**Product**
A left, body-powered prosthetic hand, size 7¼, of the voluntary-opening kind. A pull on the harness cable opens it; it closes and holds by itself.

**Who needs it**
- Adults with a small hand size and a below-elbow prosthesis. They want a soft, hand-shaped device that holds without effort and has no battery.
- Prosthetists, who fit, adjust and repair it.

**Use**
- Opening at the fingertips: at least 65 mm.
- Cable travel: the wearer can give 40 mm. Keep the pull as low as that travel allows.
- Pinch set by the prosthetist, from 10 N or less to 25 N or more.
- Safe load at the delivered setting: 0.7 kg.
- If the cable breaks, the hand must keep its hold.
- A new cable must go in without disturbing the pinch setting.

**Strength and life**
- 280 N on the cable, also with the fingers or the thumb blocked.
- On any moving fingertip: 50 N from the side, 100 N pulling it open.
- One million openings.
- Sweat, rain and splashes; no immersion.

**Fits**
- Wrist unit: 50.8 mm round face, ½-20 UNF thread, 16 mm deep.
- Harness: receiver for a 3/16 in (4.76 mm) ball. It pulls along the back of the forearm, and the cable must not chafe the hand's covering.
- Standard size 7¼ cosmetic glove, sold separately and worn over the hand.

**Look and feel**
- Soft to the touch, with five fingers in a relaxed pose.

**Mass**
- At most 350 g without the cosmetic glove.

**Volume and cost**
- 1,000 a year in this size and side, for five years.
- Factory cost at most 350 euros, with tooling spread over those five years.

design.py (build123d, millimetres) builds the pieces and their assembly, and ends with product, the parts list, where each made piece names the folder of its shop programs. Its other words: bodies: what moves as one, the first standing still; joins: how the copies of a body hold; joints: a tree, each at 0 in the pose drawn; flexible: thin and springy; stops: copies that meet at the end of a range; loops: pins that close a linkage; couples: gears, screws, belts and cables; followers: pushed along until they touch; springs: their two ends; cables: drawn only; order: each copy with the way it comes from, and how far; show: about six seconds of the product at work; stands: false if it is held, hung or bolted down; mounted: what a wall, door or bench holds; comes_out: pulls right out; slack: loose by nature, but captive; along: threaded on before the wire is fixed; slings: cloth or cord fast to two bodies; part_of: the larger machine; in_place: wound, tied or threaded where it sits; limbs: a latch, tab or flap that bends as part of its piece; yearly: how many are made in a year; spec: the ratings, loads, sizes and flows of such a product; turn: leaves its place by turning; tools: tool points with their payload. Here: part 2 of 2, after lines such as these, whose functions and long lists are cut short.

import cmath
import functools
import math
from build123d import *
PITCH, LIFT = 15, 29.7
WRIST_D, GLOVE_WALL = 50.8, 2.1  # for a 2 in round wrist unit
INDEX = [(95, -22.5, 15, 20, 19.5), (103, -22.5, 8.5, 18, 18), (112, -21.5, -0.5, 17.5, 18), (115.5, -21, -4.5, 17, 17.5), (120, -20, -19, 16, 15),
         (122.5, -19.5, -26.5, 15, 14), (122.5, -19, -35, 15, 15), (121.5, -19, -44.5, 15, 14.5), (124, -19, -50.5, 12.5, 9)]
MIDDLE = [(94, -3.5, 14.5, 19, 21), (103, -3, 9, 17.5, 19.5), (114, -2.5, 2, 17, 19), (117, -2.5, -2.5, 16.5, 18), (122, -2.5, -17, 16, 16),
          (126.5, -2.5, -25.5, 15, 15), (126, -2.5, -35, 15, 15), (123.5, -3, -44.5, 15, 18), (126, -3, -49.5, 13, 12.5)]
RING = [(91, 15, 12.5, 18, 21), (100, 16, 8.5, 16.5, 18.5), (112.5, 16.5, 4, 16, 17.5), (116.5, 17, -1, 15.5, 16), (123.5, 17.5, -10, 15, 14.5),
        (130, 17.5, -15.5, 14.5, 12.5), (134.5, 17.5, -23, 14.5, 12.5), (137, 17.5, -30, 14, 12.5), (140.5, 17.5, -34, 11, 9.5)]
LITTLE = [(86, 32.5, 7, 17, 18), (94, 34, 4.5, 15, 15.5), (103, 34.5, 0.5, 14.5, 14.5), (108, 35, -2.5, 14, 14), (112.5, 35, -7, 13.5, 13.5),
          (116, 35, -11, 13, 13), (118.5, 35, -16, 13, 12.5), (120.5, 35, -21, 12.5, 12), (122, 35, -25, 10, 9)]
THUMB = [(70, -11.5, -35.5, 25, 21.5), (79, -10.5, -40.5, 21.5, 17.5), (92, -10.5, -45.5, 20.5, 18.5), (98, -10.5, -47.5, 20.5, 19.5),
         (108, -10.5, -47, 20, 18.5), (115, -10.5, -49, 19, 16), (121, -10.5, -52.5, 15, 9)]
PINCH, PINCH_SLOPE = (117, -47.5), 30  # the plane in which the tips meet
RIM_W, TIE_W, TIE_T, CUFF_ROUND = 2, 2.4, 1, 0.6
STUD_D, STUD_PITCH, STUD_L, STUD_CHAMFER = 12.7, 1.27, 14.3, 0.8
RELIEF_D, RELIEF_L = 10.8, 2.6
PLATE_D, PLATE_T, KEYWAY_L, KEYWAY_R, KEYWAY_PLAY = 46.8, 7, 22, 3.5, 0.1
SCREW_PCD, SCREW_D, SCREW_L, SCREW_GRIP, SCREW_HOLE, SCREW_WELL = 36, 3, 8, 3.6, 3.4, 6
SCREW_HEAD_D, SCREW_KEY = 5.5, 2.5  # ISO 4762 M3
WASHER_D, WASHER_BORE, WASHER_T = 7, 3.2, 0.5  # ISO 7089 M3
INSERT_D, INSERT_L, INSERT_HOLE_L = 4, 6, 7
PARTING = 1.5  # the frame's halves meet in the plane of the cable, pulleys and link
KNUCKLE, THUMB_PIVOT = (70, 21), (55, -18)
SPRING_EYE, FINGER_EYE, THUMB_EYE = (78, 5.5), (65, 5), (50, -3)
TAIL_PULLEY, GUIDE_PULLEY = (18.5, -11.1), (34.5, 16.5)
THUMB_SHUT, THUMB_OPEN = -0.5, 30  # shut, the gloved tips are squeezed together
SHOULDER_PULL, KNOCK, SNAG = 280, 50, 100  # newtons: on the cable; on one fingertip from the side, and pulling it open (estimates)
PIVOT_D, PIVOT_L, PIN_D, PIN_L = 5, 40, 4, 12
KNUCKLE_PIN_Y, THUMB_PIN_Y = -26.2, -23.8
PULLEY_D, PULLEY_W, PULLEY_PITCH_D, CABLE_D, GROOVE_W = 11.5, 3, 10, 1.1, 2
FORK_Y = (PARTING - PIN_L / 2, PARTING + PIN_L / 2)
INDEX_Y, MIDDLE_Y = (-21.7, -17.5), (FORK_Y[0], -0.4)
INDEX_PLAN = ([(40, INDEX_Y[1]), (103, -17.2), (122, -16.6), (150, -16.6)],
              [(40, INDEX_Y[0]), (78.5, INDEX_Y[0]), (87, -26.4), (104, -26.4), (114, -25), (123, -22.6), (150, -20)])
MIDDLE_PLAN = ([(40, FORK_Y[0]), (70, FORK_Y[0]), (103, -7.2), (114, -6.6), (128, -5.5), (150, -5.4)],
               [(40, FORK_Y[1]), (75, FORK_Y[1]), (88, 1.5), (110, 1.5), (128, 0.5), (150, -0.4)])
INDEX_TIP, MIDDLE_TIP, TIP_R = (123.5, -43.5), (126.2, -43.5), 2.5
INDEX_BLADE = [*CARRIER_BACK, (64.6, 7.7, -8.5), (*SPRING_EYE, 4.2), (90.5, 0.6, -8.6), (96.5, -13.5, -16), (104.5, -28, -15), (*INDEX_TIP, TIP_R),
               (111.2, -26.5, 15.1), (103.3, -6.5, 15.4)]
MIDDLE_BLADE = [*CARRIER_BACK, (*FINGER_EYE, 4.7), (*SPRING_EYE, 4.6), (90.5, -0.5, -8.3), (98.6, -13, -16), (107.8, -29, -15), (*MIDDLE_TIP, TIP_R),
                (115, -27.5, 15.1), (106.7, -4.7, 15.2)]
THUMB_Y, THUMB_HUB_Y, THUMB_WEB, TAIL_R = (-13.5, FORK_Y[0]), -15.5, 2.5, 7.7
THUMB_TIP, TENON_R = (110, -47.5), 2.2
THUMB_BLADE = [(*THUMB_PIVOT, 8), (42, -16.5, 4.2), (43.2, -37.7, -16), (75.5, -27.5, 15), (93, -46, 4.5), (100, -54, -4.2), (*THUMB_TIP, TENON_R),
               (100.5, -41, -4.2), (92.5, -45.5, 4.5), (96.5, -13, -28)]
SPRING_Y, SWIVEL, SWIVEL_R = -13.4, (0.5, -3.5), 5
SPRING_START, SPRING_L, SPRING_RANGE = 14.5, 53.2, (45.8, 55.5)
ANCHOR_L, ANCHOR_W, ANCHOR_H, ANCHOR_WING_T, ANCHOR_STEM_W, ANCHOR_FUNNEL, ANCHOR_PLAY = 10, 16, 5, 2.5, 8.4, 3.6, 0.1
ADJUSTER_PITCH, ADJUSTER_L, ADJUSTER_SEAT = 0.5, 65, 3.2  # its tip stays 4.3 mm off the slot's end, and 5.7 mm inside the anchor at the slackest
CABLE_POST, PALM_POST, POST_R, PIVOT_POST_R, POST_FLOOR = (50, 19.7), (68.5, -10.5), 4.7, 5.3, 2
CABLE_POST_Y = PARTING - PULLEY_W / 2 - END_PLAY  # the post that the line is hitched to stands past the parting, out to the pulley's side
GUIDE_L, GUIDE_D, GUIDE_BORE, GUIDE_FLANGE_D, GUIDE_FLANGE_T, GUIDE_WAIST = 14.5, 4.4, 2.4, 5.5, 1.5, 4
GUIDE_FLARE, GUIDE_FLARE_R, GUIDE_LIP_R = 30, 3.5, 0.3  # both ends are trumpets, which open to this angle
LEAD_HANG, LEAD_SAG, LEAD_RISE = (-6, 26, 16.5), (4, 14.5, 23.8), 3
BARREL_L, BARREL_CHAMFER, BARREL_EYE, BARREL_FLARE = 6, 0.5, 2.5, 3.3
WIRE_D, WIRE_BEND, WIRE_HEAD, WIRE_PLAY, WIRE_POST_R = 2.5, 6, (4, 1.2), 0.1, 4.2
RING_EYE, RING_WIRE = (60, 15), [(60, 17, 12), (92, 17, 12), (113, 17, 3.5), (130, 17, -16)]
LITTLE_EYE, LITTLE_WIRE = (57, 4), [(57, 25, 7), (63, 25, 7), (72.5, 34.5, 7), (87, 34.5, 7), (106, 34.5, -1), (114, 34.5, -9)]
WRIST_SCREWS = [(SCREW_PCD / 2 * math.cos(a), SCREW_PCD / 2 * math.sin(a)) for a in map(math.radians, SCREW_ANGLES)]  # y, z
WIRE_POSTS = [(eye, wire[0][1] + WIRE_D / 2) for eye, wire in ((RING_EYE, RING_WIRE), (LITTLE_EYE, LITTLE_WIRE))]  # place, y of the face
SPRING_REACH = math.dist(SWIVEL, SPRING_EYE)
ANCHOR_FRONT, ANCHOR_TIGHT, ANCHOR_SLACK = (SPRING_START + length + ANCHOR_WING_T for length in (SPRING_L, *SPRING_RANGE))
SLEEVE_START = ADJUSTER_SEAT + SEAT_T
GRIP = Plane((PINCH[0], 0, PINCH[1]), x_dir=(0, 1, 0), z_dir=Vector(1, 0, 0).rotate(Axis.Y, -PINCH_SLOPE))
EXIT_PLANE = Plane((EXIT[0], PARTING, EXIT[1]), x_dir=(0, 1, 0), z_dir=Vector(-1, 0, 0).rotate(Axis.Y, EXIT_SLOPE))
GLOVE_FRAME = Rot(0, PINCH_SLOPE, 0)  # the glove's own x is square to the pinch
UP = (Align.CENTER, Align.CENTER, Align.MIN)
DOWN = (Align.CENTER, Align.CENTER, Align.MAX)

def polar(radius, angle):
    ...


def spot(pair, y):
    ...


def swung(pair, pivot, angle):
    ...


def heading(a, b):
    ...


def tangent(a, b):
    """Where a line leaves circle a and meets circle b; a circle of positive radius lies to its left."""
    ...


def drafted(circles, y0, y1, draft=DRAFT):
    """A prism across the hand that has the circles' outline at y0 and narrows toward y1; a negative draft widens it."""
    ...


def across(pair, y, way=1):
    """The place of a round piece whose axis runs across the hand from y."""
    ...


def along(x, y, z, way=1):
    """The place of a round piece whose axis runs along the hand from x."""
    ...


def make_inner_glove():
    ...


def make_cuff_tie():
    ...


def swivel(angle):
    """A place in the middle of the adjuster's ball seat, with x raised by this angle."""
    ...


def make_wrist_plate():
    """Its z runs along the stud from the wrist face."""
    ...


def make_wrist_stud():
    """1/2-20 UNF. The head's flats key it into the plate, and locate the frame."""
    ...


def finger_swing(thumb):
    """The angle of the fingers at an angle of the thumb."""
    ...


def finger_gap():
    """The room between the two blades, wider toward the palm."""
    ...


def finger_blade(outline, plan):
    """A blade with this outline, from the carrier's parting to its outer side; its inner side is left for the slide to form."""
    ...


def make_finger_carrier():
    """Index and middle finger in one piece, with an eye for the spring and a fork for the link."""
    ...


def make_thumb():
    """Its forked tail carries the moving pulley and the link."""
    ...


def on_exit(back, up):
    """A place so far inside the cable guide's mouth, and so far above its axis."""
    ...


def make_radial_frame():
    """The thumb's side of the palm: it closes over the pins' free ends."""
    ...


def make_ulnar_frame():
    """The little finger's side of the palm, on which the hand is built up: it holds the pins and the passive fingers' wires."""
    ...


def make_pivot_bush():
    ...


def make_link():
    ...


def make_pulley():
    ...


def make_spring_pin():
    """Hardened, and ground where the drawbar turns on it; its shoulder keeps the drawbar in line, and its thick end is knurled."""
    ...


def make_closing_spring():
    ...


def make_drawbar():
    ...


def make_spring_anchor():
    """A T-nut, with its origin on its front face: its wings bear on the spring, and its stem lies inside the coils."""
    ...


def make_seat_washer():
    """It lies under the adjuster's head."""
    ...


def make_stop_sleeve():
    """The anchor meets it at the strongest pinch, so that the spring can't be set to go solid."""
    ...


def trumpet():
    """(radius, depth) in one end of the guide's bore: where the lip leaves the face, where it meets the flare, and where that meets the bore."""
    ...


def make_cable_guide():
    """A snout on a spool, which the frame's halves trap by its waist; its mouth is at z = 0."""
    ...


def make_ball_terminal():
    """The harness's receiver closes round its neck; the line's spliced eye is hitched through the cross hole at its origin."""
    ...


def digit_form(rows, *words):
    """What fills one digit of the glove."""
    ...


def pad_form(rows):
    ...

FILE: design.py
def pad_slot(blade, plan):
    """The room of a finger's blade in its pad, open toward the back of the finger."""
    x, z, r = blade[7]
    dx, dz = polar(40, PINCH_SLOPE - 5)
    return finger_blade([*blade[3:8], (x + dx, z + dz, r), (x, -z, r), (SPRING_EYE[0], -z, r)], plan) - finger_gap()


def make_index_pad():
    with BuildPart() as pad:
        add(pad_form(INDEX))
        add(pad_slot(INDEX_BLADE, INDEX_PLAN), mode=Mode.SUBTRACT)
    return pad.part


def make_middle_pad():
    with BuildPart() as pad:
        add(pad_form(MIDDLE))
        add(pad_slot(MIDDLE_BLADE, MIDDLE_PLAN), mode=Mode.SUBTRACT)
    return pad.part


def make_thumb_pad():
    with BuildPart() as pad:
        add(pad_form(THUMB))
        add(drafted(THUMB_BLADE, *THUMB_Y[::-1]), mode=Mode.SUBTRACT)
    return pad.part


def eye_start(eye, points):
    """Where a wire begins: three quarters of a turn round its screw from its first point."""
    return spot(eye, points[0][1]) + Vector(abs(eye[1] - points[0][2]), 0, 0)


def finger_wire(eye, points):
    """A soft wire with an eye for its screw, headed so that it can't pierce the foam."""
    root, start = Vector(points[0]), eye_start(eye, points)
    opposite = 2 * spot(eye, root.Y) - root
    with BuildPart() as wire:
        with BuildLine():
            ThreePointArc(start, opposite, root)
            FilletPolyline(*points, radius=WIRE_BEND)
        with BuildSketch(Plane(start, z_dir=opposite - root)):
            Circle(WIRE_D / 2)
        sweep()
        with Locations(Plane(points[-1], z_dir=Vector(points[-2]) - Vector(points[-1]))):
            Cylinder(WIRE_HEAD[0] / 2, WIRE_HEAD[1], align=UP)
    return wire.part


def core_form(rows, y):
    """The inside of a passive finger, even about the plane of its wire."""
    return digit_form([(x, y, z, width - 2 * abs(y - middle), depth) for x, middle, z, width, depth in rows])


def finger_core(rows, eye, points):
    with BuildPart() as core:
        add(core_form(rows, points[-1][1]))
        add(finger_wire(eye, points), mode=Mode.SUBTRACT)
    return core.part


def make_ring_wire():
    return finger_wire(RING_EYE, RING_WIRE)


def make_little_wire():
    return finger_wire(LITTLE_EYE, LITTLE_WIRE)


def make_ring_core():
    return finger_core(RING, RING_EYE, RING_WIRE)


def make_little_core():
    return finger_core(LITTLE, LITTLE_EYE, LITTLE_WIRE)


def dowel(d, length):
    with BuildPart() as pin:
        Cylinder(d / 2, length, align=UP)
        chamfer(pin.edges().filter_by(GeomType.CIRCLE), d / 10)
    return pin.part


def make_pin():
    """For the link and the pulleys: hardened, knurled at its top end, and ground where they run."""
    return dowel(PIN_D, PIN_L)


def cap_screw(length):
    with BuildPart() as screw:
        Cylinder(SCREW_HEAD_D / 2, SCREW_D, align=UP)
        Cylinder(SCREW_D / 2, length, align=DOWN)
        with BuildSketch(Plane.XY.offset(SCREW_D)):
            RegularPolygon(SCREW_KEY / 2, 6, major_radius=False)
        extrude(amount=-0.55 * SCREW_D, mode=Mode.SUBTRACT)
    return screw.part


def make_washer():
    with BuildPart() as washer:
        Cylinder(WASHER_D / 2, WASHER_T, align=UP)
        Hole(WASHER_BORE / 2)
    return washer.part


def make_insert():
    with BuildPart() as insert:
        Cylinder(INSERT_D / 2, INSERT_L, align=DOWN)
        Hole(SCREW_D / 2)
    return insert.part


HAND = Pos(0, 0, LIFT) * Rot(0, -PITCH, 0)
CABLE_R = PULLEY_PITCH_D / 2
SPRING_AXIS = swivel(heading(SWIVEL, SPRING_EYE))
GUIDE_FLOOR = (CABLE_D - GUIDE_BORE) / 2  # the line's middle, as it lies in the bottom of the bore
OUTLET = spot(on_exit(0, CABLE_D / 2 - trumpet()[1][0]), PARTING)  # where it leaves the lip
PULL = Vector(-1, 0, 0).rotate(Axis.Y, LEAD_RISE)
TERMINAL = Plane(LEAD_HANG, z_dir=Vector(LEAD_HANG) - OUTLET)
LEAD_SWING = round(TERMINAL.z_dir.get_angle(PULL), 1)


def at(*point):
    """A point of the hand where it lies in the product."""
    return [round(v, 3) for v in (HAND * Pos(*point)).position]


def way(*direction):
    return [round(v, 4) for v in Vector(*direction).normalized().rotate(Axis.Y, -PITCH)]


def on_spring(reach):
    """A point of the spring's axis, so far from the ball seat, where it lies in the product."""
    return at((SPRING_AXIS * Pos(reach, 0, 0)).position)


def reeving(thumb):
    """The cable from its eye round the frame's post, under the tail pulley and over the guide pulley to the guide.
    Gives its straight runs, and its length."""
    wheels = [(*CABLE_POST, -POST_R - CABLE_D / 2), (*swung(TAIL_PULLEY, THUMB_PIVOT, -thumb), -CABLE_R), (*GUIDE_PULLEY, CABLE_R),
              (*on_exit(GUIDE_L - 1, -GUIDE_FLOOR), 0)]
    runs = [tangent(a, b) for a, b in zip(wheels, wheels[1:])]
    wraps = [(heading(*b) - heading(*a)) * math.copysign(1, r) % 360 for a, b, (*_, r) in zip(runs, runs[1:], wheels[1:])]
    return runs, sum(math.dist(*run) for run in runs) + math.radians(sum(wraps)) * CABLE_R


def cable_way():
    def round_wheel(body, centre, r, start, end, steps):
        turn = (heading(centre, end) - heading(centre, start)) * math.copysign(1, r) % 360 * math.copysign(1, r)
        for k in range(steps + 1):
            p = swung(start, centre, turn * k / steps)
            dx, dz = polar(1, heading(centre, p) + math.copysign(90, r))
            yield [body, at(spot(p, PARTING)), way(dx, 0, dz)]
    runs, out = reeving(0)[0], way(EXIT_PLANE.z_dir)
    return [*round_wheel("frame", CABLE_POST, -1, swung(runs[0][0], CABLE_POST, -30), runs[0][0], 6),
            *round_wheel("thumb", TAIL_PULLEY, -1, runs[0][1], runs[1][0], 4),
            *round_wheel("frame", GUIDE_PULLEY, 1, runs[1][1], runs[2][0], 3),
            ["frame", at(spot(on_exit(GUIDE_L - 2, -GUIDE_FLOOR / 2), PARTING)), out], ["frame", at(spot(on_exit(2, GUIDE_FLOOR / 2), PARTING)), out],
            ["frame", at(OUTLET + PULL * GUIDE_FLARE_R), way(PULL + TERMINAL.z_dir / 2)], ["terminal", at(*LEAD_SAG), way(TERMINAL.z_dir)],
            ["terminal", at(TERMINAL.offset(-BARREL_L / 2).origin), way(TERMINAL.z_dir)]]


CABLE_TRAVEL = round(reeving(0)[1] - reeving(THUMB_OPEN)[1], 1)
CABLE_RANGE = [THUMB_SHUT * CABLE_TRAVEL / THUMB_OPEN, CABLE_TRAVEL]
THUMB_RANGE = [THUMB_SHUT, THUMB_OPEN]
FINGER_RANGE = [round(finger_swing(angle), 2) for angle in THUMB_RANGE]

if __name__ == "__main__":
    bush, pulley, insert, washer = make_pivot_bush(), make_pulley(), make_insert(), make_washer()
    pivot_pin, pin, screw = dowel(PIVOT_D, PIVOT_L), make_pin(), cap_screw(SCREW_L)
    bushes = [across(KNUCKLE, INDEX_Y[0]), across(KNUCKLE, FORK_Y[1], -1), across(THUMB_PIVOT, THUMB_HUB_Y), across(THUMB_PIVOT, FORK_Y[1], -1)]
    pins = [across(eye, FORK_Y[0]) for eye in (FINGER_EYE, THUMB_EYE, TAIL_PULLEY, GUIDE_PULLEY)]
    seams = [(CABLE_POST, CABLE_POST_Y), (PALM_POST, PARTING)]
    inserts = [*(along(PLATE_T, y, z, -1) for y, z in WRIST_SCREWS), *(across(post, y) for post, y in seams), *(across(eye, y, -1) for eye, y in WIRE_POSTS)]
    washers = [across(eye, y - WIRE_D, -1) for eye, y in WIRE_POSTS]
    screws = [*(along(PLATE_T - SCREW_GRIP, y, z, -1) for y, z in WRIST_SCREWS), *(across(post, y + SCREW_GRIP) for post, y in seams),
              *(place * Pos(0, 0, WASHER_T) for place in washers)]
    link_place = Pos((spot(FINGER_EYE, PARTING) + spot(THUMB_EYE, PARTING)) / 2) * Rot(90, 0, heading(THUMB_EYE, FINGER_EYE))
    assembly = Compound(children=[
        HAND * make_radial_frame(),  # Radial frame-1
        HAND * make_ulnar_frame(),  # Ulnar frame-1
        HAND * along(0, 0, 0) * make_wrist_plate(),  # Wrist plate-1
        HAND * along(0, 0, 0) * make_wrist_stud(),  # Wrist stud-1
        *[HAND * place * insert for place in inserts],  # Insert
        *[HAND * place * screw for place in screws],  # Frame screw, thread lock
        *[HAND * place * washer for place in washers],  # Wire washer
        HAND * make_finger_carrier(),  # Finger carrier-1
        HAND * make_thumb(),  # Thumb-1
        *[HAND * place * bush for place in bushes],  # Pivot bush
        *[HAND * across(pivot, y) * pivot_pin for pivot, y in ((KNUCKLE, KNUCKLE_PIN_Y), (THUMB_PIVOT, THUMB_PIN_Y))],  # Pivot pin
        *[HAND * place * pin for place in pins],  # Pin
        HAND * link_place * make_link(),  # Link-1
        *[HAND * across(centre, PARTING) * pulley for centre in (TAIL_PULLEY, GUIDE_PULLEY)],  # Pulley
        HAND * across(SPRING_EYE, INDEX_Y[0]) * make_spring_pin(),  # Spring pin-1
        HAND * SPRING_AXIS * Pos(SPRING_REACH, 0, 0) * make_drawbar(),  # Drawbar-1
        HAND * SPRING_AXIS * along(SPRING_START, 0, 0) * make_closing_spring(),  # Closing spring-1
        HAND * SPRING_AXIS * Pos(ANCHOR_FRONT, 0, 0) * make_spring_anchor(),  # Spring anchor-1
        HAND * SPRING_AXIS * along(ADJUSTER_SEAT, 0, 0, -1) * cap_screw(ADJUSTER_L),  # Adjuster screw, locking patch-1
        HAND * SPRING_AXIS * along(0, 0, 0) * make_seat_washer(),  # Seat washer-1
        HAND * SPRING_AXIS * along(SLEEVE_START, 0, 0) * make_stop_sleeve(),  # Stop sleeve-1
        HAND * EXIT_PLANE.location * make_cable_guide(),  # Cable guide-1
        HAND * TERMINAL.location * make_ball_terminal(),  # Ball terminal-1
        HAND * make_index_pad(),  # Index pad-1
        HAND * make_middle_pad(),  # Middle pad-1
        HAND * make_thumb_pad(),  # Thumb pad-1
        HAND * make_ring_wire(),  # Ring wire-1
        HAND * make_ring_core(),  # Ring core-1
        HAND * make_little_wire(),  # Little wire-1
        HAND * make_little_core(),  # Little core-1
        HAND * GLOVE_FRAME.inverse() * make_inner_glove(),  # Inner glove-1
        HAND * along(RIM_W, 0, 0) * make_cuff_tie(),  # Cuff tie-1
    ])

NYLON = {"material": "PA6-GF30", "finish": "#e9e4d4 plastic"}
STRONG_NYLON = {**NYLON, "material": "PA66+PA6I/X-GF50"}  # partly aromatic, for the loads of blocked fingers
STAINLESS = {"material": "stainless steel 304", "finish": "stainless steel"}
BRONZE = {"material": "phosphor bronze", "finish": "bronze"}
RUBBER = {"material": "rubber NBR", "finish": "#d2ab84 rubber"}
ULNAR, RADIAL, DISTAL, PROXIMAL, DORSAL, PALMAR = (way(*d) for d in ((0, 1, 0), (0, -1, 0), (1, 0, 0), (-1, 0, 0), (0, 0, 1), (0, 0, -1)))
FORWARD, BACKWARD = (way(side * (SPRING_EYE[0] - SWIVEL[0]), 0, side * (SPRING_EYE[1] - SWIVEL[1])) for side in (1, -1))  # along the spring
SPRING_STROKE = math.dist(SWIVEL, swung(SPRING_EYE, KNUCKLE, FINGER_RANGE[1])) - SPRING_REACH
ANCHOR_RANGE = [round(ANCHOR_FRONT - place, 1) for place in (ANCHOR_SLACK, ANCHOR_TIGHT - SPRING_STROKE)]
ADJUSTER_OFF = ADJUSTER_SEAT + ADJUSTER_L + ANCHOR_L + ADJUSTER_PITCH  # the anchor would have to lie here to be free of the screw
ADJUSTER_TURNS = [round((ANCHOR_FRONT - place) / ADJUSTER_PITCH * 360) for place in (ADJUSTER_OFF, ANCHOR_TIGHT)]
STOP_TORQUE = round(SHOULDER_PULL * CABLE_TRAVEL / math.radians(THUMB_OPEN) / 1000)  # N m: a full shoulder pull against the open stop
HELD_TORQUE = round(STOP_TORQUE * 0.1 / finger_swing(0.1))  # N m: the same pull through the link, with the fingers held shut
PINCH_X = round((GLOVE_FRAME * Pos(GRIP.origin)).position.X + 0.02, 3)
# The glove's digits, in its own coordinates: they go with the thumb and the two fingers inside them.
GLOVE_THUMB = [[0, -40, -120], [PINCH_X, 10, -50.5]]
GLOVE_FINGERS = [[PINCH_X, -40, -120], [120, 6.6, -42]]

product = {
    "name": "Soft voluntary-opening prosthetic hand, size 7 1/4, left",
    "yearly": 1000,
    "pieces": {
        "Radial frame": {"folder": "radial_frame", **STRONG_NYLON},
        "Ulnar frame": {"folder": "ulnar_frame", **STRONG_NYLON},
        "Finger carrier": {"folder": "finger_carrier", **STRONG_NYLON},
        "Thumb": {"folder": "thumb", **NYLON},
        "Wrist plate": {"folder": "wrist_plate", "material": "aluminium 6061-T6", "finish": "anodised aluminium"},
        "Wrist stud": {"folder": "wrist_stud", "material": "stainless steel 303", "finish": "stainless steel",
                       "threads": [{"male": True, "d": STUD_D, "pitch": STUD_PITCH, "from": [0, 0, -STUD_L], "to": [0, 0, -RELIEF_L]}]},
        "Pivot bush": {"folder": "pivot_bush", **BRONZE},
        "Link": {"folder": "link", **BRONZE},
        "Pulley": {"folder": "pulley", **BRONZE},
        "Pin": {"folder": "pin", "material": "stainless steel 420", "finish": "stainless steel"},
        "Spring pin": {"folder": "spring_pin", "material": "stainless steel 420", "finish": "stainless steel"},
        "Closing spring": {"folder": "closing_spring", "material": "stainless steel 17-7 PH", "finish": "stainless steel"},
        "Drawbar": {"folder": "drawbar", **NYLON},
        "Spring anchor": {"folder": "spring_anchor", "material": "brass C360", "finish": "brass"},
        "Seat washer": {"folder": "seat_washer", **BRONZE},
        "Stop sleeve": {"folder": "stop_sleeve", "material": "brass C260", "finish": "brass"},
        "Cable guide": {"folder": "cable_guide", "material": "stainless steel 303", "finish": "stainless steel"},
        "Ball terminal": {"folder": "ball_terminal", "material": "stainless steel 303", "finish": "stainless steel"},
        "Index pad": {"folder": "index_pad", **RUBBER},
        "Middle pad": {"folder": "middle_pad", **RUBBER},
        "Thumb pad": {"folder": "thumb_pad", **RUBBER},
        "Ring wire": {"folder": "ring_wire", **STAINLESS},
        "Little wire": {"folder": "little_wire", **STAINLESS},
        "Ring core": {"folder": "ring_core", "material": "foam", "finish": "#e6d3a3 foam"},
        "Little core": {"folder": "little_core", "material": "foam", "finish": "#e6d3a3 foam"},
        "Inner glove": {"folder": "inner_glove", "material": "silicone", "finish": "#dfbd98 rubber"},
        "Cuff tie": {"bought": "waxed nylon whipping cord 0.8, three turns", "material": "PA6", "finish": "#dcd2c8 plastic", "grams": 0.5, "flexible": True},
        "Insert": {"bought": "INSERT M3x6"},
        "Frame screw, thread lock": {"bought": "ISO4762 M3x8", **STAINLESS},
        "Adjuster screw, locking patch": {"bought": "ISO4762 M3x65", **STAINLESS},
        "Pivot pin": {"bought": "ISO2338 5x40", **STAINLESS},
        "Wire washer": {"bought": "ISO7089 M3", **STAINLESS},
    },
    "bodies": {
        "frame": ["Ulnar frame-1"],
        "thumb": ["Thumb-1", "Thumb pad-1", "Pivot bush-3", "Pivot bush-4", "Pin-2", "Pin-3"],
        "fingers": ["Finger carrier-1", "Index pad-1", "Middle pad-1", "Pivot bush-1", "Pivot bush-2", "Pin-1", "Spring pin-1"],
        "link": ["Link-1"],
        "tail pulley": ["Pulley-1"],
        "guide pulley": ["Pulley-2"],
        "terminal": ["Ball terminal-1"],
        "drawbar": ["Drawbar-1"],
        "anchor": ["Spring anchor-1"],
        "adjuster": ["Adjuster screw, locking patch-1", "Seat washer-1", "Stop sleeve-1"],
    },
    "joins": [
        ["Wrist stud-1", "Wrist plate-1", "press"],
        # The inserts are pressed in hot, and the nylon sets in their knurls
        *([f"Insert-{k}", "Ulnar frame-1" if k in (1, 4, 7, 8) else "Radial frame-1", "press"] for k in range(1, 9)),
        *([copy, "Ulnar frame-1", "press"] for copy in ("Pivot pin-1", "Pivot pin-2", "Pin-4")),
        *([copy, "Finger carrier-1", "press"] for copy in ("Pivot bush-1", "Pivot bush-2", "Pin-1", "Spring pin-1")),
        *([copy, "Thumb-1", "press"] for copy in ("Pivot bush-3", "Pivot bush-4", "Pin-2", "Pin-3")),
        ["Stop sleeve-1", "Adjuster screw, locking patch-1", "glue"],
        ["Index pad-1", "Finger carrier-1", "glue"], ["Middle pad-1", "Finger carrier-1", "glue"], ["Thumb pad-1", "Thumb-1", "glue"],
        ["Ring core-1", "Ring wire-1", "overmould"], ["Little core-1", "Little wire-1", "overmould"],
        ["Cuff tie-1", "Inner glove-1", "tie"],
    ],
    "joints": [
        # The ball hangs on the line and goes where the harness leads it
        {"name": "cable", "type": "turn-slide", "on": "frame", "moves": "terminal", "at": at(OUTLET), "axis": way(PULL), "about": way(TERMINAL.z_dir.cross(PULL)),
         "range": {"slide": CABLE_RANGE, "turn": [0, LEAD_SWING]}, "slack": True},
        {"name": "thumb", "type": "hinge", "on": "frame", "moves": "thumb", "at": at(spot(THUMB_PIVOT, PARTING)), "axis": ULNAR, "range": THUMB_RANGE},
        {"name": "fingers", "type": "hinge", "on": "frame", "moves": "fingers", "at": at(spot(KNUCKLE, PARTING)), "axis": RADIAL, "range": FINGER_RANGE},
        {"name": "link", "type": "hinge", "on": "thumb", "moves": "link", "at": at(spot(THUMB_EYE, PARTING)), "axis": ULNAR},
        {"name": "tail pulley", "type": "hinge", "on": "thumb", "moves": "tail pulley", "at": at(spot(TAIL_PULLEY, PARTING)), "axis": ULNAR},
        {"name": "guide pulley", "type": "hinge", "on": "frame", "moves": "guide pulley", "at": at(spot(GUIDE_PULLEY, PARTING)), "axis": ULNAR},
        {"name": "drawbar", "type": "hinge", "on": "fingers", "moves": "drawbar", "at": on_spring(SPRING_REACH), "axis": ULNAR},
        {"name": "anchor", "type": "slide", "on": "drawbar", "moves": "anchor", "at": on_spring(ANCHOR_FRONT), "axis": BACKWARD, "range": ANCHOR_RANGE},
        {"name": "adjuster", "type": "screw", "on": "anchor", "moves": "adjuster", "at": on_spring(ADJUSTER_SEAT), "axis": FORWARD,
         "pitch": ADJUSTER_PITCH, "range": ADJUSTER_TURNS, "comes_out": True},
    ],
    # The adjuster passes through the wrist plate's hole, and swivels there.
    "loops": [{"between": ["link", "fingers"], "at": at(spot(FINGER_EYE, PARTING)), "axis": ULNAR},
              {"between": ["frame", "adjuster"], "type": "slot", "at": on_spring(0), "axis": ULNAR, "along": FORWARD}],
    "couples": [
        # This is the mean ratio: the line gives 1.09 to 1.15 mm for a degree of the thumb
        {"follows": "thumb", "drive": "cable.slide", "ratio": THUMB_OPEN / CABLE_TRAVEL, "cable": True},
        {"follows": "glove thumb", "drive": "thumb", "ratio": 1, "between": ["Inner glove-1", "Thumb pad-1"]},
        {"follows": "glove fingers", "drive": "fingers", "ratio": 1, "between": ["Inner glove-1", "Index pad-1"]},
    ],
    # The spring keeps the adjuster's washer in its seat, so turning the screw in draws the anchor toward the wrist.
    "followers": [{"joint": "anchor", "between": ["Seat washer-1", "Wrist plate-1"], "toward": -1}],
    # The thumb's tail meets the guide pulley's boss. The closing stroke ends where the tips meet, glove on glove, and the line is then slack.
    "stops": [{"joint": "thumb", "at": THUMB_OPEN, "between": ["Thumb-1", "Radial frame-1"]},
              {"joint": "adjuster", "at": ADJUSTER_TURNS[1], "between": ["Stop sleeve-1", "Spring anchor-1"]}],
    # The glove is one elastic skin with no hinge in it: it stretches over the knuckles and folds at the thumb's root as the digits open.
    "limbs": [
        {"name": "glove thumb", "of": "Inner glove-1", "box": GLOVE_THUMB, "at": at(spot(THUMB_PIVOT, PARTING)), "axis": ULNAR, "range": THUMB_RANGE},
        {"name": "glove fingers", "of": "Inner glove-1", "box": GLOVE_FINGERS, "at": at(spot(KNUCKLE, PARTING)), "axis": RADIAL, "range": FINGER_RANGE},
    ],
    "slings": [["Inner glove-1", "frame", "fingers"], ["glove thumb", "frame", "thumb"]],
    "springs": [{"copy": "Closing spring-1", "from": ["drawbar", on_spring(SPRING_START)], "to": ["anchor", on_spring(SPRING_START + SPRING_L)]}],
    # No motor and no electrics: the wearer's shoulder powers the hand through one braided UHMWPE line (1,600 N), bought with an eye spliced in each end.
    # One eye is hitched round a post of the frame and is drawn as one turn; the other is hitched through the terminal and is left out
    # A new line is hitched on through the upper window with the glove peeled back, and is drawn in by the old one or on a wire hook; no screw is touched.
    "cables": [{"d": CABLE_D, "finish": "white plastic", "through": cable_way()}],
    "order": [
        {"group": "linkage", "steps": [
            {"put": ["Finger carrier-1"]},
            {"put": ["Pivot bush-1"], "from": RADIAL, "travel": 10},
            {"put": ["Pivot bush-2"], "from": ULNAR, "travel": 10},
            {"put": ["Index pad-1", "Middle pad-1"], "from": way(-GRIP.z_dir), "travel": 25},
            {"put": ["Link-1"], "from": PALMAR, "travel": 20},
            {"put": ["Pin-1"], "from": ULNAR, "travel": 15},
            {"group": "thumb", "steps": [
                {"put": ["Thumb-1"]},
                {"put": ["Pivot bush-3"], "from": RADIAL, "travel": 10},
                {"put": ["Pivot bush-4"], "from": ULNAR, "travel": 10},
                {"put": ["Thumb pad-1"], "from": DISTAL, "travel": 20},
                {"put": ["Pulley-1"], "from": DORSAL, "travel": 20},
                {"put": ["Pin-3"], "from": ULNAR, "travel": 15}]},
            {"put": ["@thumb"], "from": PROXIMAL, "travel": 30},
            {"put": ["Pin-2"], "from": ULNAR, "travel": 15},
            {"group": "spring", "steps": [
                {"put": ["Drawbar-1"]},
                {"put": ["Closing spring-1"], "from": FORWARD, "travel": 75},
                # A fork holds the spring back by 10 mm while the anchor goes into the slot
                {"put": ["Spring anchor-1"], "from": ULNAR, "travel": 20}]},
            {"put": ["@spring"], "from": BACKWARD, "travel": 30},
            {"put": ["Spring pin-1"], "from": ULNAR, "travel": 25}]},
        {"put": ["Ulnar frame-1"]},
        {"put": ["Insert-1", "Insert-4"], "from": PROXIMAL, "travel": 10},
        {"put": ["Insert-7", "Insert-8"], "from": RADIAL, "travel": 35},
        *(step for finger, k in (("Little", 2), ("Ring", 1)) for step in (
            {"group": finger, "steps": [{"put": [f"{finger} wire-1"]}, {"put": [f"{finger} core-1"], "in_place": "poured"}]},
            {"put": [f"@{finger}"], "from": RADIAL, "travel": 45},
            {"put": [f"Wire washer-{k}"], "from": RADIAL, "travel": 30},
            {"put": [f"Frame screw, thread lock-{6 + k}"], "from": RADIAL, "travel": 35})),
        {"put": ["Pivot pin-1", "Pivot pin-2", "Pin-4"], "from": RADIAL, "travel": 20},
        {"put": ["Pulley-2"], "from": RADIAL, "travel": 12},
        {"put": ["@linkage"], "from": RADIAL, "travel": 45},
        # The line is hitched round its post; its free eye goes down through the thumb's open fork, back inside the keeper,
        # over the guide pulley and through the guide, which is then laid in its cradle.
        {"put": ["Cable guide-1"], "from": RADIAL, "travel": 10},
        {"group": "radial half", "steps": [
            {"put": ["Radial frame-1"]},
            {"put": ["Insert-2", "Insert-3"], "from": PROXIMAL, "travel": 10},
            {"put": ["Insert-5", "Insert-6"], "from": ULNAR, "travel": 10}]},
        {"put": ["@radial half"], "from": RADIAL, "travel": 35},
        {"put": ["Frame screw, thread lock-5", "Frame screw, thread lock-6"], "from": ULNAR, "travel": 35},
        {"group": "wrist", "steps": [{"put": ["Wrist plate-1"]}, {"put": ["Wrist stud-1"], "from": DISTAL, "travel": 25}]},
        {"put": ["@wrist"], "from": PROXIMAL, "travel": 10},
        {"put": [f"Frame screw, thread lock-{k}" for k in range(1, 5)], "from": PROXIMAL, "travel": 15},
        {"group": "adjuster", "steps": [
            {"put": ["Adjuster screw, locking patch-1"]},
            {"put": ["Seat washer-1"], "from": FORWARD, "travel": 75},
            {"put": ["Stop sleeve-1"], "from": FORWARD, "travel": 75}]},
        {"put": ["@adjuster"], "from": BACKWARD, "travel": 80},
        # The glove is stretched on digit by digit with the hand held open, and its hood is drawn over the line and the guide's snout
        {"put": ["Inner glove-1"], "from": DISTAL, "travel": 150},
        {"put": ["Ball terminal-1"], "from": way(TERMINAL.z_dir), "travel": 20},
        {"put": ["Cuff tie-1"], "in_place": "tied"},
    ],
    "show": [
        {"move": {"cable.turn": LEAD_SWING}, "seconds": 0.4},
        {"move": {"cable.slide": CABLE_TRAVEL}, "seconds": 1.6},
        {"move": {"cable.slide": round(CABLE_TRAVEL / 3)}, "seconds": 1.2},
        {"move": {"cable.slide": round(CABLE_TRAVEL * 0.8)}, "seconds": 1.2},
        {"move": {"cable.slide": 0}, "seconds": 2},
        {"move": {"cable.turn": 0}, "seconds": 0.4},
    ],
    "tools": [{"on": "Thumb pad-1", "at": at(GRIP.offset(-GLOVE_WALL).origin + Vector(0, THUMB[-1][1], 0)), "payload_kg": 0.7}],
    # The hand turns in the prosthesis's wrist unit, which is a separate product.
    "stands": False, "mounted": ["Wrist stud-1"], "part_of": "body-powered arm prosthesis",

    "spec": {"grams": 317, "mates": [["Wrist stud-1", "1/2-20"]],
             "work": [{"drive": "cable.slide", "by": "arm", "out": "fingers", "travel": math.floor(FINGER_RANGE[1])}],
             "loads": [{"joint": "thumb", "newton_metres": STOP_TORQUE}, {"joint": "fingers", "newton_metres": HELD_TORQUE},
                       {"on": "Finger carrier-1", "newtons": SNAG, "way": way(GRIP.z_dir), "at": at(spot(INDEX_TIP, INDEX_Y[1]))},
                       {"on": "Finger carrier-1", "newtons": KNOCK, "way": RADIAL, "at": at(spot(INDEX_TIP, INDEX_Y[1]))},
                       {"on": "Finger carrier-1", "newtons": KNOCK, "way": ULNAR, "at": at(spot(MIDDLE_TIP, MIDDLE_Y[0]))},
                       {"on": "Thumb-1", "newtons": KNOCK, "way": RADIAL, "at": at(spot(THUMB_TIP, THUMB_Y[1]))}]},
}
